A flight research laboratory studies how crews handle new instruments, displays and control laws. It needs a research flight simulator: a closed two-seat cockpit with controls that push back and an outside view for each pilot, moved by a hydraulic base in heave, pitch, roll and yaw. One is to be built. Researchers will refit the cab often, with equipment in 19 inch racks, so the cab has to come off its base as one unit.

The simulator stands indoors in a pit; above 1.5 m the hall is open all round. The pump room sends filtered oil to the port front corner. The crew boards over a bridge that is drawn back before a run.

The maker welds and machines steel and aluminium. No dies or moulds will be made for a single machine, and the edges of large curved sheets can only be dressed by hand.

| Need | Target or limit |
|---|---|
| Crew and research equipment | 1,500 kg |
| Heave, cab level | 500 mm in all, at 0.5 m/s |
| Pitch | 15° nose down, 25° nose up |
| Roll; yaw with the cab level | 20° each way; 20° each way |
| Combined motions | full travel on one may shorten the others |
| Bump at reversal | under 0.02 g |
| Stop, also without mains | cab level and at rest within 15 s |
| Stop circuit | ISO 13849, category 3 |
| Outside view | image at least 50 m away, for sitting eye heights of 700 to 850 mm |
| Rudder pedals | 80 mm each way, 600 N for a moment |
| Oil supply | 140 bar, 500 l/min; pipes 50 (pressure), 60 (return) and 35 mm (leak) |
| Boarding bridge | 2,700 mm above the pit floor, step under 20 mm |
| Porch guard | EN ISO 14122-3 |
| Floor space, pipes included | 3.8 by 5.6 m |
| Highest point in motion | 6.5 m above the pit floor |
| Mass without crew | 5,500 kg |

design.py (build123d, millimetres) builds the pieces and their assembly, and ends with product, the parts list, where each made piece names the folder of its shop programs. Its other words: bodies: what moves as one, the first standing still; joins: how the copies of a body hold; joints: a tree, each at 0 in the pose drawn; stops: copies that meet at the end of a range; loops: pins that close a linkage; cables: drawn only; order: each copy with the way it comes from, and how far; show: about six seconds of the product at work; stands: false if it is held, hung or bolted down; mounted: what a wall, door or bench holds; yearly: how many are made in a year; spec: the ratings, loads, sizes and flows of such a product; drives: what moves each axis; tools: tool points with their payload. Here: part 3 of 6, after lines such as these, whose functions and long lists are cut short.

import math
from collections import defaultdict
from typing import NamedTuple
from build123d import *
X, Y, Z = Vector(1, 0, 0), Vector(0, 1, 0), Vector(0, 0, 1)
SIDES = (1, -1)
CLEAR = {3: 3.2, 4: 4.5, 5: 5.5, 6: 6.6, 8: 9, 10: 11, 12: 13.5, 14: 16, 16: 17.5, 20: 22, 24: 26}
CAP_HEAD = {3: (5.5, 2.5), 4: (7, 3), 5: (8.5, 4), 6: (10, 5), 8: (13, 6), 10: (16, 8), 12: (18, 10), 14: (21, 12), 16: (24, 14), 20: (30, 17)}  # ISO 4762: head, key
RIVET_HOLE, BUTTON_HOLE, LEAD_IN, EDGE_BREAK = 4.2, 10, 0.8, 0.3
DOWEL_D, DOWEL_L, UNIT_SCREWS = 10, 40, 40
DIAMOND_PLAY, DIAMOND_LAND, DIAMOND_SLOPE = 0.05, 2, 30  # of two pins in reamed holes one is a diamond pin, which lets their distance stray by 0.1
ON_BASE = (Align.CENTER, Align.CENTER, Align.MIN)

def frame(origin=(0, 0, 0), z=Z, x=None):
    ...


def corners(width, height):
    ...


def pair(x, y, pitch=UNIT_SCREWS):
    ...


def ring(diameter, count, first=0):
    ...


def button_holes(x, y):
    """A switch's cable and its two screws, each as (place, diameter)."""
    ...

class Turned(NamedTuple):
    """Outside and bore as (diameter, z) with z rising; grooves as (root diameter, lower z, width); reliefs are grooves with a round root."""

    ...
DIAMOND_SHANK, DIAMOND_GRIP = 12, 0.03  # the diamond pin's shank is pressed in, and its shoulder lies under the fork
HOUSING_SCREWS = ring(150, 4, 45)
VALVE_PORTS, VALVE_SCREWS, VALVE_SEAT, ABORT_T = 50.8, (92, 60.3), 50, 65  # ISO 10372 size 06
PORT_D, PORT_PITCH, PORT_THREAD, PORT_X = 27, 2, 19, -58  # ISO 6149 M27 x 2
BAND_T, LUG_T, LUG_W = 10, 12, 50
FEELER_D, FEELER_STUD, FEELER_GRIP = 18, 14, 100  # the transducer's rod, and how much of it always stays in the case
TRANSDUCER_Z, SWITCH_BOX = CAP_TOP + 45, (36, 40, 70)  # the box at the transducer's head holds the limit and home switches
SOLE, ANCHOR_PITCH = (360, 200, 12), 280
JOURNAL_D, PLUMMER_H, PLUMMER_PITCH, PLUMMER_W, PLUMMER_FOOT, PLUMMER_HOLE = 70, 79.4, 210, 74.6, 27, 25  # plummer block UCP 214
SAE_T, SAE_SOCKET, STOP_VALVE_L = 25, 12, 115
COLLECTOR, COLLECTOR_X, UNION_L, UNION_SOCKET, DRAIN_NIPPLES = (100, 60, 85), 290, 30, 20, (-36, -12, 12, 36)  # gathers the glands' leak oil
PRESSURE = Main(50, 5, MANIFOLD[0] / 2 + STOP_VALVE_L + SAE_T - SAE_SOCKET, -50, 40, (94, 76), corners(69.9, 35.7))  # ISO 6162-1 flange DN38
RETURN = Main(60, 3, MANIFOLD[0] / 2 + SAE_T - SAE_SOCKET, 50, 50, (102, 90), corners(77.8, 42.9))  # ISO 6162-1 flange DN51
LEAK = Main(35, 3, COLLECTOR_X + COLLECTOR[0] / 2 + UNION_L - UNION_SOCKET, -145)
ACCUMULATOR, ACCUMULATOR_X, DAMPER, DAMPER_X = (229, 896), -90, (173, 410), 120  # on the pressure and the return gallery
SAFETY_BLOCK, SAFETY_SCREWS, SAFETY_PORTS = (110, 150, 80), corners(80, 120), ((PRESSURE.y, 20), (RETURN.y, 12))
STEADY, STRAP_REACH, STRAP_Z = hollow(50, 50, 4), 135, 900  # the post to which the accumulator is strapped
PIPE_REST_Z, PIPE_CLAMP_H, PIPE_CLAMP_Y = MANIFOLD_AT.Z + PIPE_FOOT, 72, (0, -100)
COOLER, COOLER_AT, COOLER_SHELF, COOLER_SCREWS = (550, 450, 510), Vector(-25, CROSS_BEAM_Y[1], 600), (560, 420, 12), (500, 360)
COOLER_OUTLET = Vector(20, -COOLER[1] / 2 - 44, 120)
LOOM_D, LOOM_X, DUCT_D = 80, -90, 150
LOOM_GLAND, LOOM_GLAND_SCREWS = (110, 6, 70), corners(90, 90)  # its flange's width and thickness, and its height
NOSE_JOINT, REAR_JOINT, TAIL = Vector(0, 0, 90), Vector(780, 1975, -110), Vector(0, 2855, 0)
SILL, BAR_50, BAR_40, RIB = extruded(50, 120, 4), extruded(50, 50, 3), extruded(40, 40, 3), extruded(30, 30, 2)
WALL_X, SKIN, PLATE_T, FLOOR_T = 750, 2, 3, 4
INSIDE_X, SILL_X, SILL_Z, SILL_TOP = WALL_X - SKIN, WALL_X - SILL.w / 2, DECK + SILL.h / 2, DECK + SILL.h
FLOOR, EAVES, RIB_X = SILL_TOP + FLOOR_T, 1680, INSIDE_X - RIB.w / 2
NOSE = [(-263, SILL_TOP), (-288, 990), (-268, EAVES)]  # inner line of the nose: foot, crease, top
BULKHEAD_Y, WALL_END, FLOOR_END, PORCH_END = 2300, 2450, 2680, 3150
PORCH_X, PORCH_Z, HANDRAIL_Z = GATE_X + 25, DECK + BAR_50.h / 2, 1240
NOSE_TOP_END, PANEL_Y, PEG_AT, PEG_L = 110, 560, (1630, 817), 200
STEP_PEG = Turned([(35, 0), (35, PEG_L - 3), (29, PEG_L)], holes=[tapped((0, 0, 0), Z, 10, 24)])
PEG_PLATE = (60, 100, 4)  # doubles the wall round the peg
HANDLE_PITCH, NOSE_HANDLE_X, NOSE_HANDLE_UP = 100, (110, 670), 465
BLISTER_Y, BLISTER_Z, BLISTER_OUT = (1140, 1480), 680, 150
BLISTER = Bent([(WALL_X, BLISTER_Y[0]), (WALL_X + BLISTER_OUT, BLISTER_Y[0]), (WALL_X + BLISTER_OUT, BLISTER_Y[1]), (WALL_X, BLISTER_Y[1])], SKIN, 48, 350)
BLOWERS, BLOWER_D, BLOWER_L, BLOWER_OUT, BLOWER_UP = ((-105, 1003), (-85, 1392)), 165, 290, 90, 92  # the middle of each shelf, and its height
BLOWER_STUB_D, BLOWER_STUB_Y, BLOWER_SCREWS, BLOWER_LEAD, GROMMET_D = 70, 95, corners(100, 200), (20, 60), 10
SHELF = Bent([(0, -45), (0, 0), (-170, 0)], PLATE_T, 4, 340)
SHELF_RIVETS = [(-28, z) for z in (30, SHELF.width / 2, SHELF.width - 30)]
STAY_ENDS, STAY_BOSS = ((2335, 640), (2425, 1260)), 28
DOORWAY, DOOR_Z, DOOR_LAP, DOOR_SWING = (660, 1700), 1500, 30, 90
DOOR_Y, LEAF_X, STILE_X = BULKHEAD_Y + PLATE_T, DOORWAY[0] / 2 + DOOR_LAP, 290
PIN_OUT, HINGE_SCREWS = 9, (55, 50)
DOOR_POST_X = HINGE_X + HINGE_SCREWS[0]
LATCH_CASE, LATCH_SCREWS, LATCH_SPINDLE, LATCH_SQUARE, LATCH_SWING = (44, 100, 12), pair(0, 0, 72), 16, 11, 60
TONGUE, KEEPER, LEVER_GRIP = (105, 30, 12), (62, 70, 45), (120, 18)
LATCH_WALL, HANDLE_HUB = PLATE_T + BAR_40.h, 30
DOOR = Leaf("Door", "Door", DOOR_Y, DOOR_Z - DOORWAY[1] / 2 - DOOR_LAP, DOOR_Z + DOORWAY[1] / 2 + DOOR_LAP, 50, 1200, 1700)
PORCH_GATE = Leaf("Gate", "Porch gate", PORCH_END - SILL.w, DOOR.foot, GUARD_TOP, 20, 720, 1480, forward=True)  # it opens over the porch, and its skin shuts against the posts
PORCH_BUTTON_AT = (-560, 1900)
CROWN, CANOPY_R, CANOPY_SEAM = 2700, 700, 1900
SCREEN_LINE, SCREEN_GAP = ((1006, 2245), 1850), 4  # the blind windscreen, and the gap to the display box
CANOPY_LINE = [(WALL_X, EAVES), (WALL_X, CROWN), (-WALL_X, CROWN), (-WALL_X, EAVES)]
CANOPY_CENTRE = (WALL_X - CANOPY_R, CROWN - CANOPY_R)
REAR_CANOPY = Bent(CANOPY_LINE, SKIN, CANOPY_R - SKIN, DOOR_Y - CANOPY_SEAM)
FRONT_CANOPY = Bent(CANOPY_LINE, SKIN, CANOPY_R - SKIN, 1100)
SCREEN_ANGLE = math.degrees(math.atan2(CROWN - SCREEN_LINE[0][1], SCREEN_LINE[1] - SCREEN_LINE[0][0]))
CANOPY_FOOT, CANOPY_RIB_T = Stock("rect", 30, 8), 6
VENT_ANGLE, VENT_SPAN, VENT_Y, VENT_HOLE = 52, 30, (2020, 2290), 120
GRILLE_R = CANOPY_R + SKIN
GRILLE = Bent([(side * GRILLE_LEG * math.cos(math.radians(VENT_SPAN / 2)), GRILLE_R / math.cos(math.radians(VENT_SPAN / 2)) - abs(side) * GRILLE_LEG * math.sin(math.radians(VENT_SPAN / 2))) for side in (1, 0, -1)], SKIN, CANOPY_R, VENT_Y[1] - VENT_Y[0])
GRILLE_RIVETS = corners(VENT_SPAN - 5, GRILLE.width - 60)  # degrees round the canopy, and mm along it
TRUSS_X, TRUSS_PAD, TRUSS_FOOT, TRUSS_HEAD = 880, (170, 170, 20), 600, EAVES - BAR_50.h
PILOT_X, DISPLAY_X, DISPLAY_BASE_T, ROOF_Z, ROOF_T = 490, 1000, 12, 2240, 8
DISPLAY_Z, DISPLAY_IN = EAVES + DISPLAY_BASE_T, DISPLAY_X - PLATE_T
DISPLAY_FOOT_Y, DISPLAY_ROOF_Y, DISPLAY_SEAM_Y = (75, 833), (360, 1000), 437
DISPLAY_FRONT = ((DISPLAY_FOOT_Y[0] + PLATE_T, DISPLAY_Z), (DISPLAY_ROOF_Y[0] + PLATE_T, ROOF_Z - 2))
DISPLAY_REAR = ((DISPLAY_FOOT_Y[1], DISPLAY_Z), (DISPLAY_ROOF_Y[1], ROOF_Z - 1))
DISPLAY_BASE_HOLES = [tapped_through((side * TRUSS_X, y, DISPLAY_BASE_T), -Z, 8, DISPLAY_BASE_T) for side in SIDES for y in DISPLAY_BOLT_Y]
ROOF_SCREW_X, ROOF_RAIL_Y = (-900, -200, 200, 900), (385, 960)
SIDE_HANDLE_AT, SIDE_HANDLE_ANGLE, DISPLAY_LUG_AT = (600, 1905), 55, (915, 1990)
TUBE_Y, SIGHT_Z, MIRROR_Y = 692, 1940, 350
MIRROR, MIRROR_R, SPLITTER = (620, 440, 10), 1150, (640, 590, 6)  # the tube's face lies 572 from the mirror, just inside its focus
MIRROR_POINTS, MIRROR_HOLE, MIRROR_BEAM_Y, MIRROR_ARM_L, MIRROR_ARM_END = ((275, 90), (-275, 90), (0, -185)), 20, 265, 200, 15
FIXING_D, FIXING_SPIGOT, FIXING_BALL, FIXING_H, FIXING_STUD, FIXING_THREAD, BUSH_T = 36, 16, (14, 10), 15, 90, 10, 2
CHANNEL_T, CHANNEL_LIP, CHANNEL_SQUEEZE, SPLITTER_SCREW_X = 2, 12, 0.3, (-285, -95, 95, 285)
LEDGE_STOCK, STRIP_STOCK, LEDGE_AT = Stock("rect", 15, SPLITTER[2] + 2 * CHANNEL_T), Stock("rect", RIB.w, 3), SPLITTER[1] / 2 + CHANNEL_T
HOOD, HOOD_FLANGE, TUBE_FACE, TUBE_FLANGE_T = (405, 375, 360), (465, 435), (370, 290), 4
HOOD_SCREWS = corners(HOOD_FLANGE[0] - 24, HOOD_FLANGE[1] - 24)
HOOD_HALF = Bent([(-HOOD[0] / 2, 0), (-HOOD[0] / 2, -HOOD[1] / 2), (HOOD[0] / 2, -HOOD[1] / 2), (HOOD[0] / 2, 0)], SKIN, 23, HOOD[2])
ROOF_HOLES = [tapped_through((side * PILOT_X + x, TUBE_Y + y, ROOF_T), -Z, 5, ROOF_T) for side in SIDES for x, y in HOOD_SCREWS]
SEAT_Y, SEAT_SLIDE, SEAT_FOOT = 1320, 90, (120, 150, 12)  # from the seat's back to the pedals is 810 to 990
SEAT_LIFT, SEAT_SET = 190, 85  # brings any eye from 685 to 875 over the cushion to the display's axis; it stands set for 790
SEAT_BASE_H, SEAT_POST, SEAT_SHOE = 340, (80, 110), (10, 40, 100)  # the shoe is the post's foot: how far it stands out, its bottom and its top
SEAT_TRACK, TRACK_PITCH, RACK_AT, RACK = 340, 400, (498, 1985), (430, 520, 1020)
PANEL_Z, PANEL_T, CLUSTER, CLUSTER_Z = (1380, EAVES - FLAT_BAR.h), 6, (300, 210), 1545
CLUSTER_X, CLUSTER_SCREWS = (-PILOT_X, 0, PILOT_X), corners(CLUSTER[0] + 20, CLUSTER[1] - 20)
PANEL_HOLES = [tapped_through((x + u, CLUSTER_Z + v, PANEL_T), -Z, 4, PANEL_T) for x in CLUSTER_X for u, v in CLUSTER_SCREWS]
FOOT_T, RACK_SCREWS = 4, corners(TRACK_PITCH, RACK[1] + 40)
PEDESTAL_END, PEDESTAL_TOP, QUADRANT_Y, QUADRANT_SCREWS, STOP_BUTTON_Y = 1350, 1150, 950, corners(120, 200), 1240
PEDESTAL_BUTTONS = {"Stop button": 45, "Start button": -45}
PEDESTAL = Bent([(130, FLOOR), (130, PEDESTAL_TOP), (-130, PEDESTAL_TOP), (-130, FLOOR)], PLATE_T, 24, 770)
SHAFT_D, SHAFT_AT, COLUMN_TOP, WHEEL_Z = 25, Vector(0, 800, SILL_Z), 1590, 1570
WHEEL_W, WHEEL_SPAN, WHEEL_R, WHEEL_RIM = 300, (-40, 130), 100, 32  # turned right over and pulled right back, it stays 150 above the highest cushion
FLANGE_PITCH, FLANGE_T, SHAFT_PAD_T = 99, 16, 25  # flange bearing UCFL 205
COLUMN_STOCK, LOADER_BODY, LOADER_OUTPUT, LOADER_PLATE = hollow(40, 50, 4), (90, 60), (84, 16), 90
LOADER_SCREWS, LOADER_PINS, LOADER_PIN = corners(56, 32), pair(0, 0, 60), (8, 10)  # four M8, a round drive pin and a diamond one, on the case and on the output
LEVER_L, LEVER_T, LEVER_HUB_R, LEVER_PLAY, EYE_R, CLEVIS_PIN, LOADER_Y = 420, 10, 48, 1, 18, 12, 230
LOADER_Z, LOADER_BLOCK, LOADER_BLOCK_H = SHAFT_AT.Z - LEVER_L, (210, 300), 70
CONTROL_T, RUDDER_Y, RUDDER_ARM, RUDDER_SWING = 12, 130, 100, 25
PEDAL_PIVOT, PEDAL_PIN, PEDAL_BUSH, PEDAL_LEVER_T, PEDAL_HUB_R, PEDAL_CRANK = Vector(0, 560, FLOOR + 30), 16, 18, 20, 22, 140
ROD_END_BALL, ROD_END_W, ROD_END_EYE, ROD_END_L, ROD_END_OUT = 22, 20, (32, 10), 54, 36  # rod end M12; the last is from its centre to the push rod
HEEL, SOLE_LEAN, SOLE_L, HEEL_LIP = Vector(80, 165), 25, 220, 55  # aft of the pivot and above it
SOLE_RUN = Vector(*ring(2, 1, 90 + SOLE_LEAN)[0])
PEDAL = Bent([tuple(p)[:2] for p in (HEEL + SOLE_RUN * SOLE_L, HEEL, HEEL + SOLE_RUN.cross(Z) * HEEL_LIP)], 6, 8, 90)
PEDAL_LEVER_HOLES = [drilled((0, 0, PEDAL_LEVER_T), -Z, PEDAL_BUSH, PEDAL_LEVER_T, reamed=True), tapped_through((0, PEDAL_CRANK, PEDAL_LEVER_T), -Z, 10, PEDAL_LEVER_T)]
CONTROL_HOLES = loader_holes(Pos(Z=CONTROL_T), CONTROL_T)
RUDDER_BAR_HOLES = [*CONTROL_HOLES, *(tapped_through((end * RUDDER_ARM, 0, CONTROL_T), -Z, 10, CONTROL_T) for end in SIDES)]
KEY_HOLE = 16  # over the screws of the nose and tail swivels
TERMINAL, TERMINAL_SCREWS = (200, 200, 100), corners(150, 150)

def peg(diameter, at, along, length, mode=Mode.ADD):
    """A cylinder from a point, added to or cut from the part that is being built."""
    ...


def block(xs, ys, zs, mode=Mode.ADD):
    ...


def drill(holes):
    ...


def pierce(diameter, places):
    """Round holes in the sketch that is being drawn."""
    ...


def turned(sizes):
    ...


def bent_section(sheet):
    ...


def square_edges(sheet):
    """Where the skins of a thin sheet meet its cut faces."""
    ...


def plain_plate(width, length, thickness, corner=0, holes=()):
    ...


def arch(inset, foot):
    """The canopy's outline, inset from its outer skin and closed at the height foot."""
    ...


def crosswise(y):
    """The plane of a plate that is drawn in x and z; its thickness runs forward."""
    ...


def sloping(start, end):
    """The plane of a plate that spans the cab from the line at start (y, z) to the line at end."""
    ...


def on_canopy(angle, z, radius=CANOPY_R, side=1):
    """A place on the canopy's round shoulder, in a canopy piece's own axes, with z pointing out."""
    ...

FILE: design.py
def make_porch_plate():
    with BuildPart() as plate:
        with BuildSketch():
            with Locations((0, FLOOR_END)):
                Rectangle(2 * PORCH_X + BAR_50.w, PORCH_END - FLOOR_END, align=(Align.CENTER, Align.MIN))
            pierce(KEY_HOLE, [(x, TAIL.Y + y) for x, y in HOUSING_SCREWS])
        extrude(amount=FLOOR_T)
    return plate.part


def side_wall(blowers):
    with BuildPart() as wall:
        with BuildSketch():
            Polygon((WALL_END, SILL_TOP), (WALL_END, EAVES), *((y - SKIN, z) for y, z in NOSE[::-1]), align=None)
            with Locations((sum(BLISTER_Y) / 2, BLISTER_Z + BLISTER.width / 2)):
                RectangleRounded(BLISTER_Y[1] - BLISTER_Y[0] - 30, BLISTER.width - 30, 20, mode=Mode.SUBTRACT)
            pierce(CLEAR[10], [PEG_AT])
            pierce(CLEAR[8], STAY_ENDS)
            for y, z in blowers:
                pierce(BLOWER_STUB_D + 2, [(y + BLOWER_STUB_Y, z + BLOWER_UP)])
                pierce(RIVET_HOLE, [(y - SHELF.width / 2 + along, z + down) for down, along in SHELF_RIVETS])
                pierce(GROMMET_D, [(y + BLOWER_LEAD[0], z + BLOWER_LEAD[1])])
        extrude(amount=SKIN)
    return wall.part


def make_port_wall():
    return side_wall(BLOWERS)


def make_starboard_wall():
    return side_wall(())


def spanning_sheet(half_width, start, end, thickness, holes=(), hole=CLEAR[5]):
    with BuildPart() as sheet:
        with BuildSketch():
            Rectangle(2 * half_width, math.dist(start, end), align=(Align.CENTER, Align.MIN))
            if holes:
                pierce(hole, holes)
        extrude(amount=thickness)
    return sheet.part


def make_lower_nose():
    return spanning_sheet(INSIDE_X, *NOSE[:2], SKIN)


def make_upper_nose():
    return spanning_sheet(INSIDE_X, *NOSE[1:], SKIN, [p for x in NOSE_HANDLE_X for side in SIDES for p in pair(side * x, NOSE_HANDLE_UP, HANDLE_PITCH)])


def make_nose_top():
    return spanning_sheet(INSIDE_X, NOSE[2], (NOSE_TOP_END, EAVES), SKIN)


def make_bulkhead():
    with BuildPart() as wall:
        with BuildSketch():
            add(arch(SKIN, FLOOR))
            with Locations((0, DOOR_Z)):
                RectangleRounded(*DOORWAY, 40, mode=Mode.SUBTRACT)
            pierce(CLEAR[5], DOOR.hinge_screws(1))
            for at, d in DOOR.keeper_holes + button_holes(*PORCH_BUTTON_AT):
                pierce(d, [at])
        extrude(amount=PLATE_T)
    return wall.part


def leaf_skin(leaf):
    with BuildPart() as skin:
        with BuildSketch():
            with Locations((0, leaf.foot)):
                RectangleRounded(2 * LEAF_X, leaf.head - leaf.foot, 60, align=(Align.CENTER, Align.MIN))
            pierce(CLEAR[5], leaf.hinge_screws(-1))
            for at, d in leaf.latch_holes:
                pierce(d, [at])
        extrude(amount=PLATE_T)
    return skin.part


def make_door():
    return leaf_skin(DOOR)


def make_porch_gate():
    return leaf_skin(PORCH_GATE)


def make_blister():
    with BuildPart() as blister:
        extrude(bent_section(BLISTER), amount=BLISTER.width, dir=Z)
    return blister.part


def make_blister_lid():
    with BuildPart() as lid:
        with BuildSketch() as outline:
            Polygon(*BLISTER.line, align=None)
            fillet(outline.vertices().group_by(Axis.X)[-1], BLISTER.radius + SKIN)
        extrude(amount=SKIN)
    return lid.part


def make_blower_shelf():
    with BuildPart() as shelf:
        extrude(bent_section(SHELF), amount=SHELF.width, dir=Z)
        for down, along in SHELF_RIVETS:
            peg(RIVET_HOLE, (0, down, along), -X, PLATE_T, Mode.SUBTRACT)
        for out, along in BLOWER_SCREWS:
            peg(CLEAR[6], (-BLOWER_OUT - out, 0, SHELF.width / 2 + along), -Y, PLATE_T, Mode.SUBTRACT)
    return shelf.part


def make_peg_plate():
    with BuildPart() as plate:
        with BuildSketch():
            RectangleRounded(*PEG_PLATE[:2], 10)
            pierce(STEP_PEG.outside[0][0] + 1, [(0, 0)])
        extrude(amount=PEG_PLATE[2])
    return plate.part


def make_truss_pad():
    with BuildPart() as pad:
        with BuildSketch() as outline:
            Rectangle(*TRUSS_PAD[:2], align=(Align.MIN, Align.CENTER))
            fillet(outline.vertices().group_by(Axis.X)[-1], 12)
        extrude(amount=TRUSS_PAD[2])
    return pad.part


VENT_MID = DOOR_Y - sum(VENT_Y) / 2


def make_rear_canopy(dressed=True):
    with BuildPart() as shell:
        extrude(bent_section(REAR_CANOPY), amount=REAR_CANOPY.width, dir=Z)
        if dressed:
            chamfer(square_edges(shell.part), EDGE_BREAK)
        for side in SIDES:
            with Locations(on_canopy(VENT_ANGLE, VENT_MID, side=side)):
                Cylinder(VENT_HOLE / 2, 30, mode=Mode.SUBTRACT)
            with Locations(*(on_canopy(VENT_ANGLE + turn, VENT_MID + along, side=side) for turn, along in GRILLE_RIVETS)):
                Cylinder(RIVET_HOLE / 2, 10, mode=Mode.SUBTRACT)
    return shell.part


def make_front_canopy():
    """The rolled skin, trimmed square to the sheet where the display box and the windscreen meet it."""
    own = crosswise(CANOPY_SEAM).inverse()
    with BuildLine() as line:
        FilletPolyline(*CANOPY_LINE, radius=CANOPY_R)
    skin = Shell.extrude(line.wire(), Z * FRONT_CANOPY.width)
    faces = skin.faces()
    for plane in (Pos(Y=SCREEN_GAP) * sloping(*DISPLAY_REAR), sloping(SCREEN_LINE[0], (SCREEN_LINE[1], CROWN))):
        faces = [rest for face in faces for rest in face.cut(own * plane * Box(4000, 4000, 2000, align=ON_BASE)).faces()]
    crown = max(faces, key=lambda face: face.center().Y)
    return Solid.thicken(Shell(faces), -SKIN * crown.normal_at().Y)


def make_windscreen():
    rise = math.sin(math.radians(SCREEN_ANGLE))
    with BuildPart() as screen:
        with BuildSketch():
            with Locations((0, (CANOPY_CENTRE[1] - SCREEN_LINE[0][1]) / rise)):
                Rectangle(2 * CANOPY_CENTRE[0], 2 * CANOPY_R / rise)
                with GridLocations(2 * CANOPY_CENTRE[0], 0, 2, 1):
                    Ellipse(CANOPY_R, CANOPY_R / rise)
            split(bisect_by=Plane.XZ, keep=Keep.BOTTOM)
        extrude(amount=SKIN)
    return screen.part


def make_canopy_rib():
    with BuildPart() as rib:
        with BuildSketch():
            add(arch(SKIN, EAVES + CANOPY_FOOT.h))
            add(arch(SKIN + CANOPY_FOOT.w, EAVES), mode=Mode.SUBTRACT)
        extrude(amount=CANOPY_RIB_T)
    return rib.part


def make_vent_grille(dressed=True):
    with BuildPart() as grille:
        extrude(bent_section(GRILLE), amount=GRILLE.width, dir=Z)
        for turn in range(-8, 9, 2):
            with Locations(Rot(Z=turn) * Pos(0, GRILLE_R, GRILLE.width / 2)):
                Box(10, 12, GRILLE.width - 100, mode=Mode.SUBTRACT)
        if dressed:
            chamfer(square_edges(grille.part), EDGE_BREAK)
        for turn, along in GRILLE_RIVETS:
            with Locations(Rot(Z=turn) * Pos(0, GRILLE_R, GRILLE.width / 2 + along) * Rot(X=90)):
                Cylinder(RIVET_HOLE / 2, 10, mode=Mode.SUBTRACT)
    return grille.part


def make_display_base():
    """Open to the rear, where the wheels swing and the pilots look down at their instruments."""
    front, rear = DISPLAY_FOOT_Y
    with BuildPart() as base:
        with BuildSketch():
            with Locations((0, front)):
                Rectangle(2 * DISPLAY_X, rear - front, align=(Align.CENTER, Align.MIN))
            with Locations((0, front + 50)):
                RectangleRounded(2 * (INSIDE_X - RIB.w), rear - front, 30, align=(Align.CENTER, Align.MIN), mode=Mode.SUBTRACT)
        extrude(amount=DISPLAY_BASE_T)
        drill(DISPLAY_BASE_HOLES)
    return base.part


SIDE_HANDLE_SCREWS = [(SIDE_HANDLE_AT[0] + y, SIDE_HANDLE_AT[1] + z) for y, z in ring(HANDLE_PITCH, 2, SIDE_HANDLE_ANGLE)]


def make_display_side():
    with BuildPart() as side:
        with BuildSketch():
            Polygon(*((y, DISPLAY_Z) for y in DISPLAY_FOOT_Y), *((y, ROOF_Z) for y in DISPLAY_ROOF_Y[::-1]), align=None)
            pierce(CLEAR[5], SIDE_HANDLE_SCREWS)
        extrude(amount=PLATE_T)
    return side.part


def make_display_front():
    return spanning_sheet(DISPLAY_IN, *DISPLAY_FRONT, PLATE_T)


def make_display_rear():
    height = math.dist(*DISPLAY_REAR)
    with BuildPart() as wall:
        with BuildSketch():
            Rectangle(2 * DISPLAY_IN, height, align=(Align.CENTER, Align.MIN))
            RectangleRounded(2 * (INSIDE_X - 60), 2 * (height - 70), 40, mode=Mode.SUBTRACT)
        extrude(amount=PLATE_T)
    return wall.part


def make_display_roof():
    with BuildPart() as roof:
        with BuildSketch():
            with Locations((0, sum(DISPLAY_ROOF_Y) / 2)):
                Rectangle(2 * DISPLAY_X, DISPLAY_ROOF_Y[1] - DISPLAY_ROOF_Y[0])
            with Locations(*((side * PILOT_X, TUBE_Y) for side in SIDES)):
                RectangleRounded(TUBE_FACE[0] + 10, TUBE_FACE[1] + 50, 45, mode=Mode.SUBTRACT)
            pierce(CLEAR[6] + 1.4, [(x, y) for x in ROOF_SCREW_X for y in ROOF_RAIL_Y])
        extrude(amount=ROOF_T)
        drill(ROOF_HOLES)
    return roof.part


def make_hood_half():
    with BuildPart() as half:
        extrude(bent_section(HOOD_HALF), amount=HOOD[2], dir=Z)
        with BuildSketch(Plane.XZ.offset(HOOD[1] / 2)):
            with Locations((0, 140)), GridLocations(0, 14, 1, 7):
                SlotOverall(110, 6)
        extrude(amount=-SKIN, mode=Mode.SUBTRACT)
    return half.part


def make_hood_lid():
    return plain_plate(*HOOD[:2], SKIN, corner=HOOD_HALF.radius + SKIN)


def make_hood_flange():
    with BuildPart() as flange:
        with BuildSketch():
            RectangleRounded(*HOOD_FLANGE, 10)
            RectangleRounded(HOOD[0] - 10, HOOD[1] - 10, 20, mode=Mode.SUBTRACT)
            pierce(CLEAR[5], HOOD_SCREWS)
        extrude(amount=PLATE_T)
    return flange.part


def make_instrument_panel():
    with BuildPart() as panel:
        with BuildSketch():
            with Locations((0, sum(PANEL_Z) / 2)):
                Rectangle(2 * INSIDE_X, PANEL_Z[1] - PANEL_Z[0])
            with Locations(*((x, CLUSTER_Z) for x in CLUSTER_X)):
                RectangleRounded(CLUSTER[0] + 2, CLUSTER[1] + 2, 3, mode=Mode.SUBTRACT)
        extrude(amount=PANEL_T)
        drill(PANEL_HOLES)
    return panel.part


def make_pedestal():
    with BuildPart() as pedestal:
        extrude(bent_section(PEDESTAL), amount=PEDESTAL.width, dir=Z)
        top = Vector(0, PEDESTAL_TOP, PEDESTAL_END - QUADRANT_Y)
        peg(30, top, -Y, PLATE_T, Mode.SUBTRACT)
        for x, z in QUADRANT_SCREWS:
            peg(CLEAR[6], top + (x, 0, z), -Y, PLATE_T, Mode.SUBTRACT)
        for across in PEDESTAL_BUTTONS.values():
            for (x, z), d in button_holes(across, PEDESTAL_END - STOP_BUTTON_Y):
                peg(d, (x, PEDESTAL_TOP, z), -Y, PLATE_T, Mode.SUBTRACT)
    return pedestal.part


def make_control_wheel():
    low, high = WHEEL_SPAN
    with BuildPart() as wheel:
        with BuildSketch() as outline:
            with Locations((0, low)):
                Rectangle(WHEEL_W, high - low, align=(Align.CENTER, Align.MIN))
            fillet(outline.vertices().group_by(Axis.Y)[0], WHEEL_R)
            with Locations((0, 20)):
                RectangleRounded(WHEEL_W - 2 * WHEEL_RIM, 2 * high, 70, align=(Align.CENTER, Align.MIN), mode=Mode.SUBTRACT)
            Circle(LOADER_PLATE / 2)
            fillet(outline.vertices().group_by(Axis.Y)[-1], 6)
        extrude(amount=CONTROL_T)
        drill(CONTROL_HOLES)
    return wheel.part


def make_loader_plate():
    return plain_plate(LOADER_PLATE, LOADER_PLATE, CONTROL_T, 10, CONTROL_HOLES)


def make_rudder_bar():
    return plain_plate(2 * RUDDER_ARM + 40, LOADER_PLATE, CONTROL_T, 30, RUDDER_BAR_HOLES)


def make_pedal_lever():
    low, high = (tuple(HEEL + SOLE_RUN * along)[:2] for along in (70, 190))  # where the pedal is welded on
    with BuildPart() as lever:
        with BuildSketch():
            Circle(PEDAL_HUB_R)
            Polygon((-PEDAL_HUB_R, 0), (PEDAL_HUB_R, 0), (PEDAL_HUB_R, HEEL.Y), low, high, (-PEDAL_HUB_R, high[1]), align=None)
        extrude(amount=PEDAL_LEVER_T)
        drill(PEDAL_LEVER_HOLES)
    return lever.part


def make_pedal():
    with BuildPart() as pedal:
        extrude(bent_section(PEDAL), amount=PEDAL.width, dir=Z)
    return pedal.part


# ---------------------------------------------------------------- bought parts

HEXAGON = {5: (8, 3.5, 4.7), 6: (10, 4, 5.2), 8: (13, 5.3, 6.8), 10: (16, 6.4, 8.4), 12: (18, 7.5, 10.8), 16: (24, 10, 14.8), 20: (30, 12.5, 18)}  # ISO 4017, 4032 and 10511: flats, head, nut
LOCK_NUT_H, WASHER = {5: 6.2, 6: 7, 8: 9.2, 10: 11.4}, (21, 37, 3)  # ISO 7040, and ISO 7089 M20
STUD_L, NIPPLE_STUD = 16, 5.5  # of every M27 oil fitting, and of a grease nipple
SENSOR_STUD, SENSOR_L = 9, 60  # of a pressure sensor
PLUMMER_INSERT, FLANGE_INSERT, INSERT_SCREW = (JOURNAL_D, 100, PLUMMER_W, 12, 16), (SHAFT_D, 42, 34, 6, 10), 0.75  # bore, waist, width, set screw and its length; its place, in diameters from the end
CLEVIS_GAP, CLEVIS_W, CLEVIS_ROOT = LEVER_T / 2 + 0.2, 15, 35
LOADER_L = SHAFT_AT.Y - LOADER_Y
CLEVIS_SCREW, PEDAL_SCREW = (CLEVIS_PIN, CLEVIS_W + CLEVIS_GAP, 10, CLEVIS_W - CLEVIS_GAP + 2), (PEDAL_PIN, PEDAL_LEVER_T + 0.2, 12, 18)  # shoulder and thread, each with its length


def hexagon(flats, z, height, mode=Mode.ADD):
    with BuildSketch(Plane.XY.offset(z)) as sketch:
        RegularPolygon(flats / 2, 6, major_radius=False)
    extrude(sketch.sketch, amount=height, mode=mode)


def make_ring(bore, outside, width, edge=0):
    with BuildPart() as part:
        peg(outside, (0, 0, 0), Z, width)
        peg(bore, (0, 0, 0), Z, width, Mode.SUBTRACT)
        if edge:
            chamfer(part.edges().filter_by(GeomType.CIRCLE), edge)
    return part.part


def make_cap_screw(d, length):
    with BuildPart() as screw:
        peg(CAP_HEAD[d][0], (0, 0, 0), Z, d)
        chamfer(screw.edges().sort_by(Axis.Z)[-1], d / 12)
        peg(d, (0, 0, 0), -Z, length)
        hexagon(CAP_HEAD[d][1], 0.45 * d, d, Mode.SUBTRACT)
    return screw.part


def make_bolt(d, length):
    with BuildPart() as bolt:
        hexagon(HEXAGON[d][0], 0, HEXAGON[d][1])
        peg(d, (0, 0, 0), -Z, length)
    return bolt.part


def make_nut(d):
    with BuildPart() as nut:
        hexagon(HEXAGON[d][0], 0, HEXAGON[d][2])
        peg(d, (0, 0, 0), Z, HEXAGON[d][2], Mode.SUBTRACT)
    return nut.part


def make_lock_nut(d):
    with BuildPart() as nut:
        hexagon(HEXAGON[d][0], 0, HEXAGON[d][2])
        peg(HEXAGON[d][0] - 1, (0, 0, 0), Z, LOCK_NUT_H[d])
        peg(d, (0, 0, 0), Z, LOCK_NUT_H[d], Mode.SUBTRACT)
    return nut.part


def make_set_screw(d, length):
    with BuildPart() as screw:
        peg(d, (0, 0, 0), -Z, length)
        hexagon(d / 2, -0.39 * length, length, Mode.SUBTRACT)
    return screw.part


def make_rivet(grip):
    return turned(Turned([(3, -grip - 2.4), (7, -grip - 0.6), (7, -grip), (4, -grip), (4, 0), (7, 0), (7, 0.6), (3, 2.4)]))


def make_dowel():
    return turned(Turned([(DOWEL_D - 2, 0), (DOWEL_D, 1), (DOWEL_D, DOWEL_L - 1), (DOWEL_D - 2, DOWEL_L)]))


def diamond_section(d):
    """For a hole of this size. It bears on two lands only, which lie across the line to the round pin."""
    slope = math.tan(math.radians(DIAMOND_SLOPE))
    tip = (d + DIAMOND_LAND / slope) / 2
    with BuildSketch() as sketch:
        Polygon((tip, 0), (0, tip * slope), (-tip, 0), (0, -tip * slope), align=None)
        Circle((d - DIAMOND_PLAY) / 2, mode=Mode.INTERSECT)
    return sketch.sketch


def make_diamond_pin():
    with BuildPart() as pin:
        extrude(diamond_section(DOWEL_D), amount=DOWEL_L / 2, dir=Z)
        add(make_dowel(), mode=Mode.INTERSECT)
        peg(DIAMOND_SHANK + DIAMOND_GRIP, Z * DOWEL_L / 2, Z, DOWEL_L / 2)
        chamfer(pin.edges().sort_by(Axis.Z)[-1], LEAD_IN)
    return pin.part


def make_floor_anchor():
    with BuildPart() as anchor:
        peg(24, (0, 0, 0), Z, SOLE[2] + 40)
        peg(44, Z * SOLE[2], Z, 4)
        hexagon(36, SOLE[2] + 4, 21.5)
    return anchor.part


def bearing_rings(bore, waist, outside, width, depth=3):
    """Inner and outer ring of a bearing that takes thrust both ways."""
    track = [(waist + depth, 0), (waist - depth, width / 2), (waist + depth, width)]
    inner = Turned(track, [(bore + 2, 0), (bore, 1), (bore, width - 1), (bore + 2, width)])
    outer = Turned([(outside - 2, 0), (outside, 1), (outside, width - 1), (outside - 2, width)], [(d + 0.06, z) for d, z in track])
    return turned(inner), turned(outer)


def insert_room(bore, waist, width, *_):
    return bearing_rings(bore - 4, waist + 0.06, waist + 10, width)[0]


def make_bearing_insert(bore, waist, width, screw, _):
    """The inner ring of a housed bearing, which a set screw locks to its shaft."""
    with BuildPart() as insert:
        add(bearing_rings(bore, waist, waist + 10, width)[0])
        peg(screw, Z * (width - INSERT_SCREW * screw), X, waist, Mode.SUBTRACT)
    return insert.part


def lip_seal(back, lip, width, height=4.6):
    """A ring with its back on the diameter back, and a lip in the middle of its other side."""
    shoulder = lip + math.copysign(height, back - lip)
    seat, face = [(back, 0), (back, width)], [(shoulder, 0), (lip, width / 2), (shoulder, width)]
    return turned(Turned(seat, face) if back > lip else Turned(face, seat))


def make_o_ring(bore, cord):
    with BuildPart() as seal:
        Torus((bore + cord) / 2, cord / 2)
    return seal.part


def make_plummer_block():
    with BuildPart() as housing:
        block((-PLUMMER_H, PLUMMER_FOOT - PLUMMER_H), (-133, 133), (1, PLUMMER_W - 1))
        block((-PLUMMER_H, 0), (-70, 70), (16, PLUMMER_W - 16))
        peg(2 * PLUMMER_H - 4, Z * 16, Z, PLUMMER_W - 32)
        add(insert_room(*PLUMMER_INSERT), mode=Mode.SUBTRACT)
        peg(JOURNAL_D + 1, (0, 0, 0), Z, PLUMMER_W, Mode.SUBTRACT)
        for end in SIDES:
            peg(PLUMMER_HOLE, (-PLUMMER_H, end * PLUMMER_PITCH / 2, PLUMMER_W / 2), X, PLUMMER_FOOT, Mode.SUBTRACT)
    return housing.part


def make_servo_valve():
    with BuildPart() as valve:
        block((-62, 62), (-42, 42), (0, VALVE_SEAT))
        peg(40, (-84, 0, 27), X, 168)
        block((-30, 30), (-34, 34), (VALVE_SEAT, 105))
        fillet(valve.edges().group_by(Axis.Z)[-1], 8)
        peg(20, (30, 0, 80), X, 18)
        for x, y in corners(*VALVE_SCREWS):
            peg(CLEAR[10], (x, y, 0), Z, VALVE_SEAT, Mode.SUBTRACT)
        for x, y in ring(VALVE_PORTS, 4):
            peg(16, (x, y, 0), Z, 12, Mode.SUBTRACT)
    return valve.part


def make_abort_valve():
    """It lies between the cap and the servo valve, and is drawn open."""
    with BuildPart() as valve:
        block((-62, 62), (-48, 48), (0, ABORT_T))
        peg(45, (62, 0, ABORT_T / 2), X, 80)
        peg(28, (142, 0, ABORT_T / 2), X, 16)  # the knob for lowering by hand
        for side in SIDES:
            peg(26, (side * 20, side * 48, ABORT_T / 2), Y * side, 35)  # relief valves
        sockets(corners(*VALVE_SCREWS), CLEAR[10], ABORT_T)
        sockets(ring(VALVE_PORTS, 4), 16, ABORT_T)
    return valve.part


def make_grease_nipple():
    with BuildPart() as nipple:
        peg(6, (0, 0, 0), -Z, NIPPLE_STUD)
        hexagon(7, 0, 3)
        peg(4.5, Z * 3, Z, 3.5)
        peg(6.5, Z * 6.5, Z, 4)
        chamfer(nipple.edges().sort_by(Axis.Z)[-1], 1.5)
    return nipple.part


def port_stud():
    peg(PORT_D, (0, 0, 0), -Z, STUD_L)
    hexagon(32, 0, 12)


def make_hose_nipple():
    with BuildPart() as nipple:
        port_stud()
        peg(32, Z * 12, Z, 48)
        peg(18, Z * 60, -Z, 60 + STUD_L, Mode.SUBTRACT)
    return nipple.part


def make_hose_elbow():
    with BuildPart() as elbow:
        port_stud()
        peg(30, Z * 12, Z, 38)
        peg(28, Z * 33, X, 25)
        peg(32, (25, 0, 33), X, 40)
        peg(17, Z * -STUD_L, Z, STUD_L + 43, Mode.SUBTRACT)
        peg(16, Z * 33, X, 65, Mode.SUBTRACT)
    return elbow.part


def make_drain_elbow():
    with BuildPart() as elbow:
        peg(10, (0, 0, 0), -Z, 8)
        hexagon(14, 0, 36)
        peg(10, Z * 28, X, 22)
        peg(5, Z * -8, Z, 39, Mode.SUBTRACT)
        peg(4, Z * 28, X, 22, Mode.SUBTRACT)
    return elbow.part


def make_weld_flange(main):
    with BuildPart() as flange:
        with BuildSketch():
            RectangleRounded(*main.flange, 18)
            pierce(main.gallery, [(0, 0)])
            pierce(CLEAR[12], main.screws)
        extrude(amount=SAE_T)
        peg(main.d + 0.4, Z * SAE_T, -Z, SAE_SOCKET, Mode.SUBTRACT)
    return flange.part


def make_stop_valve():
    """It lies between the manifold and the pipe's flange, and is drawn open."""
    with BuildPart() as valve:
        block((-50, 50), (-44, 44), (0, STOP_VALVE_L))
        peg(45, (50, 0, STOP_VALVE_L / 2), X, 85)
        sockets(PRESSURE.screws, CLEAR[12], STOP_VALVE_L)
        sockets([(0, 0)], PRESSURE.gallery, STOP_VALVE_L)
    return valve.part

def make_safety_block():
    width, length, height = SAFETY_BLOCK
    with BuildPart() as unit:
        Box(*SAFETY_BLOCK, align=ON_BASE)
        peg(63, (0, -length / 2, height / 2), -Y, 30)  # gauge
        peg(45, (0, length / 2, height / 2), Y, 75)  # dump valve
        peg(26, (width / 2, 0, height / 2), X, 40)  # relief valve
        sockets(SAFETY_SCREWS, CLEAR[10], height)
        for y, d in SAFETY_PORTS:
            sockets([(0, y)], d, height / 2)
        peg(18, (0, PRESSURE.y, height / 2), Y, -PRESSURE.y, Mode.SUBTRACT)
        peg(PORT_D, Z * height, -Z, height / 2 + 10, Mode.SUBTRACT)
    return unit.part


def make_accumulator(diameter, height):
    with BuildPart() as vessel:
        peg(diameter, Z * 65, Z, height - 120)
        fillet(vessel.edges().filter_by(GeomType.CIRCLE), 0.4 * diameter)
        peg(30, Z * 12, Z, height - 12)
        port_stud()
        peg(18, Z * -STUD_L, Z, 60, Mode.SUBTRACT)
    return vessel.part


def make_accumulator_strap():
    with BuildPart() as strap:
        block((-25, 25), (-32, 32), (0, STRAP_REACH - ACCUMULATOR[0] / 2 + 2))
        peg(ACCUMULATOR[0] + 10, (0, -15, STRAP_REACH), Y, 30)
        peg(ACCUMULATOR[0], (0, -32, STRAP_REACH), Y, 64, Mode.SUBTRACT)
        sockets(pair(0, 0), 6, 15)
    return strap.part


def make_leak_collector():
    length, width, height = COLLECTOR
    mouth = Vector(length / 2 + UNION_L, 0, LEAK.z)
    with BuildPart() as collector:
        Box(*COLLECTOR, align=ON_BASE)
        peg(width - 2, mouth, -X, UNION_L)
        peg(LEAK.d, mouth, -X, UNION_SOCKET, Mode.SUBTRACT)
        peg(LEAK.d - 2 * LEAK.wall, mouth, -X, length + UNION_L - 8, Mode.SUBTRACT)
        for x in DRAIN_NIPPLES:
            peg(10, (x, -width / 2, LEAK.z), -Y, 20)
            peg(4, (x, 0, LEAK.z), -Y, width / 2 + 20, Mode.SUBTRACT)
        sockets(pair(0, 0), 6, 15)
    return collector.part


def make_pipe_clamp():
    with BuildPart() as clamp:
        block((-15, 15), (LEAK.y - 40, RETURN.y + 45), (0, PIPE_CLAMP_H))
        for main in (PRESSURE, RETURN, LEAK):
            peg(main.d, (-15, main.y, main.d / 2), X, 30, Mode.SUBTRACT)
            block((-15, 15), (main.y - main.d / 2, main.y + main.d / 2), (0, main.d / 2), Mode.SUBTRACT)
        sockets([(0, y) for y in PIPE_CLAMP_Y], CLEAR[8], PIPE_CLAMP_H)
    return clamp.part


def make_transducer(leg):
    with BuildPart() as case:
        peg(leg.transducer, (0, 0, 0), Z, leg.transducer_l)
        chamfer(case.edges().filter_by(GeomType.CIRCLE), 4)
        peg(16, (0, 0, 0), -Z, 14)
        width, out, height = SWITCH_BOX
        block((-width / 2, width / 2), (0, leg.transducer / 2 + out), (leg.transducer_l - 5 - height, leg.transducer_l - 5))
        peg(FEELER_D + 0.2, Z * 20, Z, leg.transducer_l, Mode.SUBTRACT)
    return case.part


def make_pressure_sensor():
    with BuildPart() as sensor:
        peg(10, (0, 0, 0), -Z, SENSOR_STUD)
        hexagon(19, 0, 8)
        peg(18, Z * 8, Z, SENSOR_L - 20)
        peg(12, Z * SENSOR_L, -Z, 12)
        peg(3, Z * -SENSOR_STUD, Z, SENSOR_STUD + 6, Mode.SUBTRACT)
    return sensor.part


def make_feeler(leg):
    with BuildPart() as rod:
        peg(FEELER_D, (0, 0, 0), -Z, leg.feeler_l)
        peg(10, (0, 0, 0), Z, FEELER_STUD)
    return rod.part


def make_coupling(leg):
    """Two ball joints in a boot, so that the feeler takes no side load; drawn as one solid"""
    diameter, length = leg.coupling
    with BuildPart() as coupling:
        peg(diameter, (0, 0, 0), -Z, length)
        chamfer(coupling.edges().filter_by(GeomType.CIRCLE), diameter / 6)
        peg(10, (0, 0, 0), Z, LUG_T + FEELER_STUD)
        peg(10, Z * -length, Z, FEELER_STUD + 3, Mode.SUBTRACT)
    return coupling.part


def sockets(places, d, depth):
    """Holes in the underside of a bought unit, tapped or plain."""
    for x, y in places:
        peg(d, (x, y, 0), Z, depth, Mode.SUBTRACT)


def make_air_conditioner():
    w, d, h = COOLER
    with BuildPart() as unit:
        Box(w, d, h, align=ON_BASE)
        fillet(unit.edges().filter_by(Axis.Z), 12)
        block((30 - w / 2, w / 2 - 130), (-d / 2, 6 - d / 2), (30, h - 100), Mode.SUBTRACT)
        for z in range(70, h - 110, 24):
            block((w / 2 - 105, w / 2 - 40), (-d / 2, 15 - d / 2), (z, z + 16), Mode.SUBTRACT)
        peg(140, (-30, -d / 2, 290), Y, 60, Mode.SUBTRACT)
        peg(DUCT_D + 8, COOLER_OUTLET, Y, 50)
        peg(DUCT_D + 2, COOLER_OUTLET, Y, 90, Mode.SUBTRACT)
        sockets(corners(*COOLER_SCREWS), 12, 24)
    return unit.part


def make_small_unit(width, length, height, button=0):
    """A power supply, relay, sensor or stop button, with two tapped holes behind."""
    with BuildPart() as unit:
        Box(width, length, height, align=ON_BASE)
        fillet(unit.edges().filter_by(Axis.Z), 4)
        if button:
            peg(button / 2, Z * height, Z, 10)
            peg(button, Z * (height + 10), Z, 12)
        else:
            block((6 - width / 2, width / 2 - 6), (length / 2 - 16, length / 2 - 4), (height, height + 10))
        sockets(pair(0, 0), 6, 15)
    return unit.part


def make_terminal_box():
    with BuildPart() as box:
        Box(*TERMINAL, align=ON_BASE)
        fillet(box.edges().filter_by(Axis.Z), 10)
        sockets(TERMINAL_SCREWS, 6, 15)
    return box.part


def make_cable_gland():
    with BuildPart() as gland:
        peg(16, (0, 0, 0), -Z, 8)
        hexagon(19, 0, 3.5)
        peg(15.2, Z * 3.5, Z, 2)
        peg(21.2, Z * 5.5, Z, 19.5)
        chamfer(gland.edges().sort_by(Axis.Z)[-1], 3)
        peg(9, Z * -8, Z, 33, Mode.SUBTRACT)
    return gland.part


def make_loom_gland():
    width, flange, height = LOOM_GLAND
    with BuildPart() as gland:
        peg(LOOM_D + 22, (0, 0, 0), Z, height)
        fillet(gland.edges().sort_by(Axis.Z)[-1], 6)
        with BuildSketch():
            RectangleRounded(width, width, 8)
        extrude(amount=flange)
        sockets([(0, 0)], LOOM_D, height)
        sockets(LOOM_GLAND_SCREWS, CLEAR[6], flange)
    return gland.part


def make_grommet():
    lip = GROMMET_D + 2
    return turned(Turned([(lip, -1.5), (lip, SKIN + 1.5)], [(6.2, -1.5), (6.2, SKIN + 1.5)], [(GROMMET_D, 0, SKIN)]))


def make_cable_bush():
    return turned(Turned([(BUTTON_HOLE + 4, -2), (BUTTON_HOLE + 4, 0), (BUTTON_HOLE, 0), (BUTTON_HOLE, BAR_50.w)], [(6.2, -2), (6.2, BAR_50.w)]))


def make_handle():
    with BuildPart() as handle:
        with BuildLine(Plane.YZ) as path:
            FilletPolyline((-HANDLE_PITCH / 2, 0), (-HANDLE_PITCH / 2, 32), (HANDLE_PITCH / 2, 32), (HANDLE_PITCH / 2, 0), radius=14)
        with BuildSketch(), Locations((0, -HANDLE_PITCH / 2)):
            Circle(6)
        sweep(path=path.line)
        sockets(pair(0, 0, HANDLE_PITCH), 5, 11)
    return handle.part


def make_stay():
    length = math.dist(*STAY_ENDS)
    with BuildPart() as stay:
        peg(14, (0, 0, STAY_BOSS / 2), X, length)
        peg(STAY_BOSS - 2, (0.45 * length, 0, STAY_BOSS / 2), X, 0.5 * length)
        for x in (0, length):
            peg(30, (x, 0, 0), Z, STAY_BOSS)
            peg(CLEAR[8], (x, 0, 0), Z, STAY_BOSS, Mode.SUBTRACT)
    return stay.part


def make_blower():
    with BuildPart() as blower:
        peg(BLOWER_D, (0, -BLOWER_L / 2, BLOWER_UP), Y, BLOWER_L)
        fillet(blower.edges().filter_by(GeomType.CIRCLE), 14)
        peg(BLOWER_D + 8, (0, -25, BLOWER_UP), Y, 14)
        block((-60, 60), (-115, 115), (0, 14))
        block((0, BLOWER_D / 2 + 25), (15, 105), (BLOWER_UP - 30, BLOWER_UP + 30))  # terminal box
        peg(BLOWER_STUB_D, (0, BLOWER_STUB_Y, BLOWER_UP), -X, BLOWER_OUT + 12)
        peg(BLOWER_D - 45, (0, -BLOWER_L / 2, BLOWER_UP), Y, 100, Mode.SUBTRACT)
        peg(46, (0, 15 - BLOWER_L / 2, BLOWER_UP), Y, 90)
        peg(BLOWER_STUB_D - 6, (-BLOWER_OUT - 12, BLOWER_STUB_Y, BLOWER_UP), X, 50, Mode.SUBTRACT)
        sockets(BLOWER_SCREWS, 6, 13)
    return blower.part


def make_hinge_leaf(side):
    """The half on the post (1), with the pin, or on the door (-1)."""
    face = (0 if side > 0 else PLATE_T) - PIN_OUT
    with BuildPart() as leaf:
        block((side * 8, side * 70), (face, face + PLATE_T), (-40, 40))
        for low, high in ((-40, -14), (14, 40)) if side > 0 else ((-13.9, 13.9),):
            block((0, side * 8), (face, face + PLATE_T), (low, high))
            peg(14, Z * low, Z, high - low)
        peg(6 if side > 0 else 6.1, Z * -40, Z, 80, Mode.ADD if side > 0 else Mode.SUBTRACT)
        for x, z in pair(side * HINGE_SCREWS[0], 0, HINGE_SCREWS[1]):
            peg(CLEAR[5], (x, face, z), Y, PLATE_T, Mode.SUBTRACT)
    return leaf.part


def latch_collar(play):
    """The latch's spindle within its case, with the collar that keeps it there."""
    peg(LATCH_SPINDLE + 2 * play, (0, 0, 0), Z, LATCH_CASE[2] + 1, Mode.SUBTRACT if play else Mode.ADD)
    peg(LATCH_SPINDLE + 8 + 2 * play, Z * (4 - play), Z, 4 + 2 * play, Mode.SUBTRACT if play else Mode.ADD)


def make_latch_case():
    width, length, height = LATCH_CASE
    with BuildPart() as case:
        Box(*LATCH_CASE, align=ON_BASE)
        fillet(case.edges().filter_by(Axis.Z), 8)
        for turn, side in ((0, -1), (LATCH_SWING, 1)):  # the tongue's two stops
            with Locations(Rot(Z=turn) * Pos(width / 2 - 7, side * (TONGUE[1] / 2 + 3), height)):
                Box(14, 6, 8, align=ON_BASE)
        latch_collar(0.04)
        sockets(LATCH_SCREWS, 6, height)
    return case.part


def make_latch_lever():
    length, width, thickness = TONGUE
    face = LATCH_CASE[2] + 0.2
    with BuildPart() as lever:
        block((0, length), (-width / 2, width / 2), (face, face + thickness))
        peg(width, Z * face, Z, 50)
        peg(LEVER_GRIP[1], Z * (face + 38), -X, LEVER_GRIP[0])
        latch_collar(0)
        peg(LATCH_SPINDLE, (0, 0, 0), -Z, LATCH_WALL + 1)
        block((-LATCH_SQUARE / 2, LATCH_SQUARE / 2), (-LATCH_SQUARE / 2, LATCH_SQUARE / 2), (-LATCH_WALL, -LATCH_WALL - HANDLE_HUB))
    return lever.part


def make_latch_handle():
    half = LATCH_SQUARE / 2 + 0.03
    with BuildPart() as handle:
        peg(TONGUE[1], (0, 0, 0), Z, 50)
        peg(LEVER_GRIP[1], Z * 39, X, LEVER_GRIP[0])
        block((-half, half), (-half, half), (0, HANDLE_HUB), Mode.SUBTRACT)
        peg(6, Z * HANDLE_HUB / 2, Y, TONGUE[1] / 2, Mode.SUBTRACT)
    return handle.part


def make_latch_keeper():
    """The tongue turns into its slot, and presses the two contacts there."""
    reach, width, height = KEEPER
    face, tip = PLATE_T + LATCH_CASE[2], STILE_X + TONGUE[0] - DOOR_POST_X
    with BuildPart() as keeper:
        block((-reach, 16), (-width / 2, width / 2), (0, height))
        with BuildSketch(Plane.YZ.offset(-reach)):
            low, back = -TONGUE[1] / 2 - 0.2, face + TONGUE[2] + 0.4
            Polygon((low, face), (-low, face), (width / 2, face - 5), (width / 2, back + 5), (-low, back), (low, back), align=None)
        extrude(amount=reach + tip + 7, mode=Mode.SUBTRACT)
        sockets(pair(0, 0), 6, 18)
    return keeper.part


def make_picture_tube():
    with BuildPart() as tube:
        with BuildSketch(Plane.XY.offset(-78)):
            RectangleRounded(*TUBE_FACE, 42)
        extrude(amount=78 + 30)
        with BuildSketch(Plane.XY.offset(30)):
            RectangleRounded(*TUBE_FACE, 42)
        with BuildSketch(Plane.XY.offset(190)):
            RectangleRounded(90, 90, 40)
        loft()
        peg(130, Z * 180, Z, 60)
        peg(36, Z * 240, Z, 90)
        with BuildSketch():
            RectangleRounded(*HOOD_FLANGE, 10)
            pierce(CLEAR[5], HOOD_SCREWS)
            pierce(18, [(0, TUBE_FACE[1] / 2 + 13)])
        extrude(amount=TUBE_FLANGE_T)
    return tube.part


def on_mirror(x, y):
    """A place on the mirror's back, with z toward its centre of curvature."""
    back = MIRROR_R + MIRROR[2]
    inward = Vector(-x, -y, math.sqrt(back**2 - x**2 - y**2))
    return frame(Z * MIRROR_R - inward, inward, Y.cross(inward))


def make_mirror():
    with BuildPart() as glass:
        Box(*MIRROR[:2], 200)
        with Locations(Pos(Z=MIRROR_R) * Rot(Y=90)):
            Sphere(MIRROR_R + MIRROR[2], mode=Mode.INTERSECT)
            Sphere(MIRROR_R, mode=Mode.SUBTRACT)
        with Locations(*(on_mirror(x, y) for x, y in MIRROR_POINTS)):
            Cylinder(MIRROR_HOLE / 2, 3 * MIRROR[2], mode=Mode.SUBTRACT)
    return glass.part


def make_mirror_bush():
    low, high = -BUSH_T - 0.3, MIRROR[2] + BUSH_T + 0.3  # cap and head squeeze it by 0.3 each
    return turned(Turned([(FIXING_D, low), (FIXING_D, high)], [(FIXING_SPIGOT, low), (FIXING_SPIGOT, high)], [(MIRROR_HOLE, 0, MIRROR[2])]))


def make_mirror_cap():
    """Its spigot passes the bush and bottoms on the head, so that only rubber presses the glass."""
    grip = MIRROR[2] + 2 * BUSH_T
    with BuildPart() as cap:
        peg(FIXING_D, Z * grip, Z, 4)
        chamfer(cap.edges().sort_by(Axis.Z)[-1], 1.5)
        peg(FIXING_SPIGOT, (0, 0, 0), Z, grip)
        peg(8, (0, 0, 0), -Z, FIXING_THREAD - 2)
        hexagon(5, grip - 1, 5, Mode.SUBTRACT)
    return cap.part


def make_mirror_head():
    ball, depth = FIXING_BALL[0], FIXING_THREAD + FIXING_BALL[1]
    with BuildPart() as head:
        peg(FIXING_D, (0, 0, 0), -Z, 4)
        peg(ball + 8, (0, 0, 0), -Z, depth + 3)
        peg(8, (0, 0, 0), -Z, FIXING_THREAD, Mode.SUBTRACT)
        with Locations(Z * -depth):
            Sphere(ball / 2 + 0.02, mode=Mode.SUBTRACT)
    return head.part


def make_mirror_stud():
    with BuildPart() as stud:
        Sphere(FIXING_BALL[0] / 2)
        peg(8, (0, 0, 0), -Z, FIXING_H)
        hexagon(13, -FIXING_H, 5)
        peg(10, Z * -FIXING_H, -Z, FIXING_STUD - FIXING_H)
    return stud.part


def make_splitter_channel():
    length, width, thickness = SPLITTER
    wall = CHANNEL_T + CHANNEL_SQUEEZE
    with BuildPart() as channel:
        block((-length / 2 - CHANNEL_T, length / 2 + CHANNEL_T), (width / 2 - CHANNEL_LIP, LEDGE_AT), (-wall, thickness + wall))
        block((-length / 2, length / 2), (0, width / 2), (0, thickness), Mode.SUBTRACT)
    return channel.part


def make_seat():
    with BuildPart() as seat:
        with BuildSketch(Plane.YZ):
            Polygon((-240, 370), (230, 350), (320, 1130), (235, 1140), (150, 455), (-240, 470), align=None)
        extrude(amount=220, both=True)
        fillet(seat.edges().filter_by(Axis.X), 30)
        (x, y), (out, bottom, top) = SEAT_POST, SEAT_SHOE
        block((-x, x), (-y, y), (top, 375))
        block((-x - out, x + out), (-y - out, y + out), (bottom, top))
        for side in SIDES:
            block((side * 180, side * 219), (-60, 220), (640, 680))
    return seat.part


def make_seat_base():
    """It slides in the track, and the seat's post rises in it."""
    (x, y, foot), (u, v), (out, bottom, top) = SEAT_FOOT, (half + 0.05 for half in SEAT_POST), SEAT_SHOE
    with BuildPart() as base:
        block((10 - x, x - 10), (-y, y), (foot, SEAT_BASE_H))
        block((-x, x), (-y, y), (FOOT_T + 0.05, foot))
        block((-u - out, u + out), (-v - out, v + out), (bottom, top + SEAT_LIFT), Mode.SUBTRACT)
        block((-u, u), (-v, v), (bottom, SEAT_BASE_H), Mode.SUBTRACT)
    return base.part


def make_seat_track():
    x, y, top = SEAT_FOOT
    end = y + SEAT_SLIDE
    with BuildPart() as track:
        block((-SEAT_TRACK / 2 - 15, SEAT_TRACK / 2 + 15), (-end - 10, end + 10), (0, FOOT_T))
        block((-x - 10, x + 10), (-end - 10, end + 10), (FOOT_T, top + 6))
        block((-x - 0.05, x + 0.05), (-end, end), (FOOT_T, top + 0.05), Mode.SUBTRACT)
        block((8 - x, x - 8), (-end, end), (top, top + 6), Mode.SUBTRACT)
        sockets(corners(SEAT_TRACK, TRACK_PITCH), CLEAR[8], FOOT_T)
    return track.part


def make_rack():
    depth, width, height = RACK
    with BuildPart() as rack:
        Box(depth, width, height, align=ON_BASE)
        block((-depth / 2, depth / 2), (-width / 2 - 35, width / 2 + 35), (0, FOOT_T))
        for z in range(60, height - 130, 135):  # 19 inch panels, three units high
            block((-depth / 2 - 3, -depth / 2), (-241.3, 241.3), (z, z + 132))
            for side in SIDES:
                block((-depth / 2 - 28, -depth / 2), (side * 210, side * 220), (z + 25, z + 107))
        sockets(RACK_SCREWS, CLEAR[8], FOOT_T)
    return rack.part


def make_instruments():
    with BuildPart() as cluster:
        Box(CLUSTER[0] + 40, CLUSTER[1] + 20, 4, align=ON_BASE)
        with BuildSketch():
            RectangleRounded(*CLUSTER, 3)
        extrude(amount=-170)
        with Locations(Z * 4), GridLocations(98, 100, 3, 2):
            Cylinder(44, 8, align=ON_BASE)
            Cylinder(39, 8, align=ON_BASE, mode=Mode.SUBTRACT)
        sockets(CLUSTER_SCREWS, CLEAR[4], 4)
    return cluster.part


def make_throttle_quadrant():
    with BuildPart() as quadrant:
        Box(206, 360, PLATE_T, align=ON_BASE)
        with BuildSketch(Plane.YZ):
            Circle(140)
            split(bisect_by=Plane.XZ, keep=Keep.BOTTOM)
        extrude(amount=80, both=True)
        for x in (-54, -18, 18, 54):
            block((x - 3, x + 3), (-8, 8), (130, 230))
            peg(30, (x - 14, 0, 235), X, 28)
        sockets(QUADRANT_SCREWS, 6, 15)
    return quadrant.part


def drive_pins(z, along):
    (d, length), (round_at, diamond_at) = LOADER_PIN, LOADER_PINS
    peg(d - 0.02, (*round_at, z), along, length)
    extrude(Pos(*diamond_at, z) * diamond_section(d), amount=length, dir=along)


def make_rotary_loader():
    with BuildPart() as case:
        peg(LOADER_BODY[0], (0, 0, 0), Z, LOADER_BODY[1])
        block((30, 80), (-22, 22), (18, 52))
        peg(20.06, Z * 25, Z, LOADER_BODY[1], Mode.SUBTRACT)
        peg(28.2, Z * 24.95, Z, 6.1, Mode.SUBTRACT)
        sockets(LOADER_SCREWS, 8, 16)
        drive_pins(0, -Z)
    return case.part


def make_rotary_output():
    face = LOADER_BODY[1] + LOADER_OUTPUT[1]
    with BuildPart() as output:
        peg(28, Z * 25, Z, 6)
        peg(20, Z * 25, Z, LOADER_BODY[1] - 20)
        peg(LOADER_OUTPUT[0], Z * face, -Z, LOADER_OUTPUT[1] - 1)
        for x, y in LOADER_SCREWS:
            peg(8, (x, y, face), -Z, LOADER_OUTPUT[1], Mode.SUBTRACT)
        drive_pins(face, Z)
    return output.part


def clevis(z, toward):
    block((-CLEVIS_W, CLEVIS_W), (-15, 15), (z - toward * 15, z + toward * (CLEVIS_ROOT + 12)))
    block((-CLEVIS_GAP, CLEVIS_GAP), (-15, 15), (z - toward * 15, z + toward * CLEVIS_ROOT), Mode.SUBTRACT)
    peg(CLEVIS_PIN, (0, 0, z), X, CLEVIS_W, Mode.SUBTRACT)
    peg(10, (0, 0, z), -X, CLEVIS_W, Mode.SUBTRACT)


def make_column_loader():
    with BuildPart() as case:
        clevis(0, 1)
        peg(50, Z * (CLEVIS_ROOT + 12), Z, 340)
        block((-45, 45), (-LOADER_BLOCK_H, -15), LOADER_BLOCK)
        peg(20.06, Z * 100, Z, 300, Mode.SUBTRACT)
    return case.part


def make_column_loader_rod():
    with BuildPart() as rod:
        clevis(LOADER_L, -1)
        peg(20, Z * 200, Z, LOADER_L - 200 - CLEVIS_ROOT - 6)
        peg(40, Z * (LOADER_L - CLEVIS_ROOT - 12), -Z, 30)  # force sensor
    return rod.part


def make_shoulder_screw(shoulder, length, d, thread_l):
    with BuildPart() as screw:
        peg(1.5 * shoulder, (0, 0, 0), Z, d - 1)
        peg(shoulder - 0.04, (0, 0, 0), -Z, length)
        peg(d, (0, 0, 0), -Z, length + thread_l)
        hexagon(shoulder / 2, 4, d, Mode.SUBTRACT)
    return screw.part


def make_rod_end():
    """Its shank points along x."""
    outside, width = ROD_END_EYE
    with BuildPart() as eye:
        Cylinder(outside / 2, width)
        peg(width - 1, (0, 0, 0), X, outside / 2 + 4)
        peg(12, X * (outside / 2 + 4), X, ROD_END_L - outside / 2 - 4)
        Sphere(ROD_END_BALL / 2 + 0.02, mode=Mode.SUBTRACT)
    return eye.part


def make_rod_end_ball():
    with BuildPart() as ball:
        Sphere(ROD_END_BALL / 2)
        Box(ROD_END_BALL, ROD_END_BALL, ROD_END_W, mode=Mode.INTERSECT)
        Cylinder(7, ROD_END_W)
        Cylinder(5.02, ROD_END_W, mode=Mode.SUBTRACT)
    return ball.part


def make_flange_bearing():
    with BuildPart() as housing:
        with BuildSketch():
            SlotOverall(FLANGE_PITCH + 31, 31)
            pierce(CLEAR[14], [(end * FLANGE_PITCH / 2, 0) for end in SIDES])
        extrude(amount=FLANGE_T)
        peg(68, (0, 0, 0), Z, 27)
        add(Pos(Z=2) * insert_room(*FLANGE_INSERT), mode=Mode.SUBTRACT)
        peg(48, (0, 0, 0), Z, 3, Mode.SUBTRACT)
        peg(SHAFT_D + 1, (0, 0, 0), Z, 27, Mode.SUBTRACT)
    return housing.part


# ---------------------------------------------------------------- where each copy stands, what holds it, and the order of work

PLACES, BODIES = defaultdict(list), defaultdict(list)
JOINS, JOINTS, STOPS, LOOPS, DRIVES, GROUPS = [], [], [], [], [], []
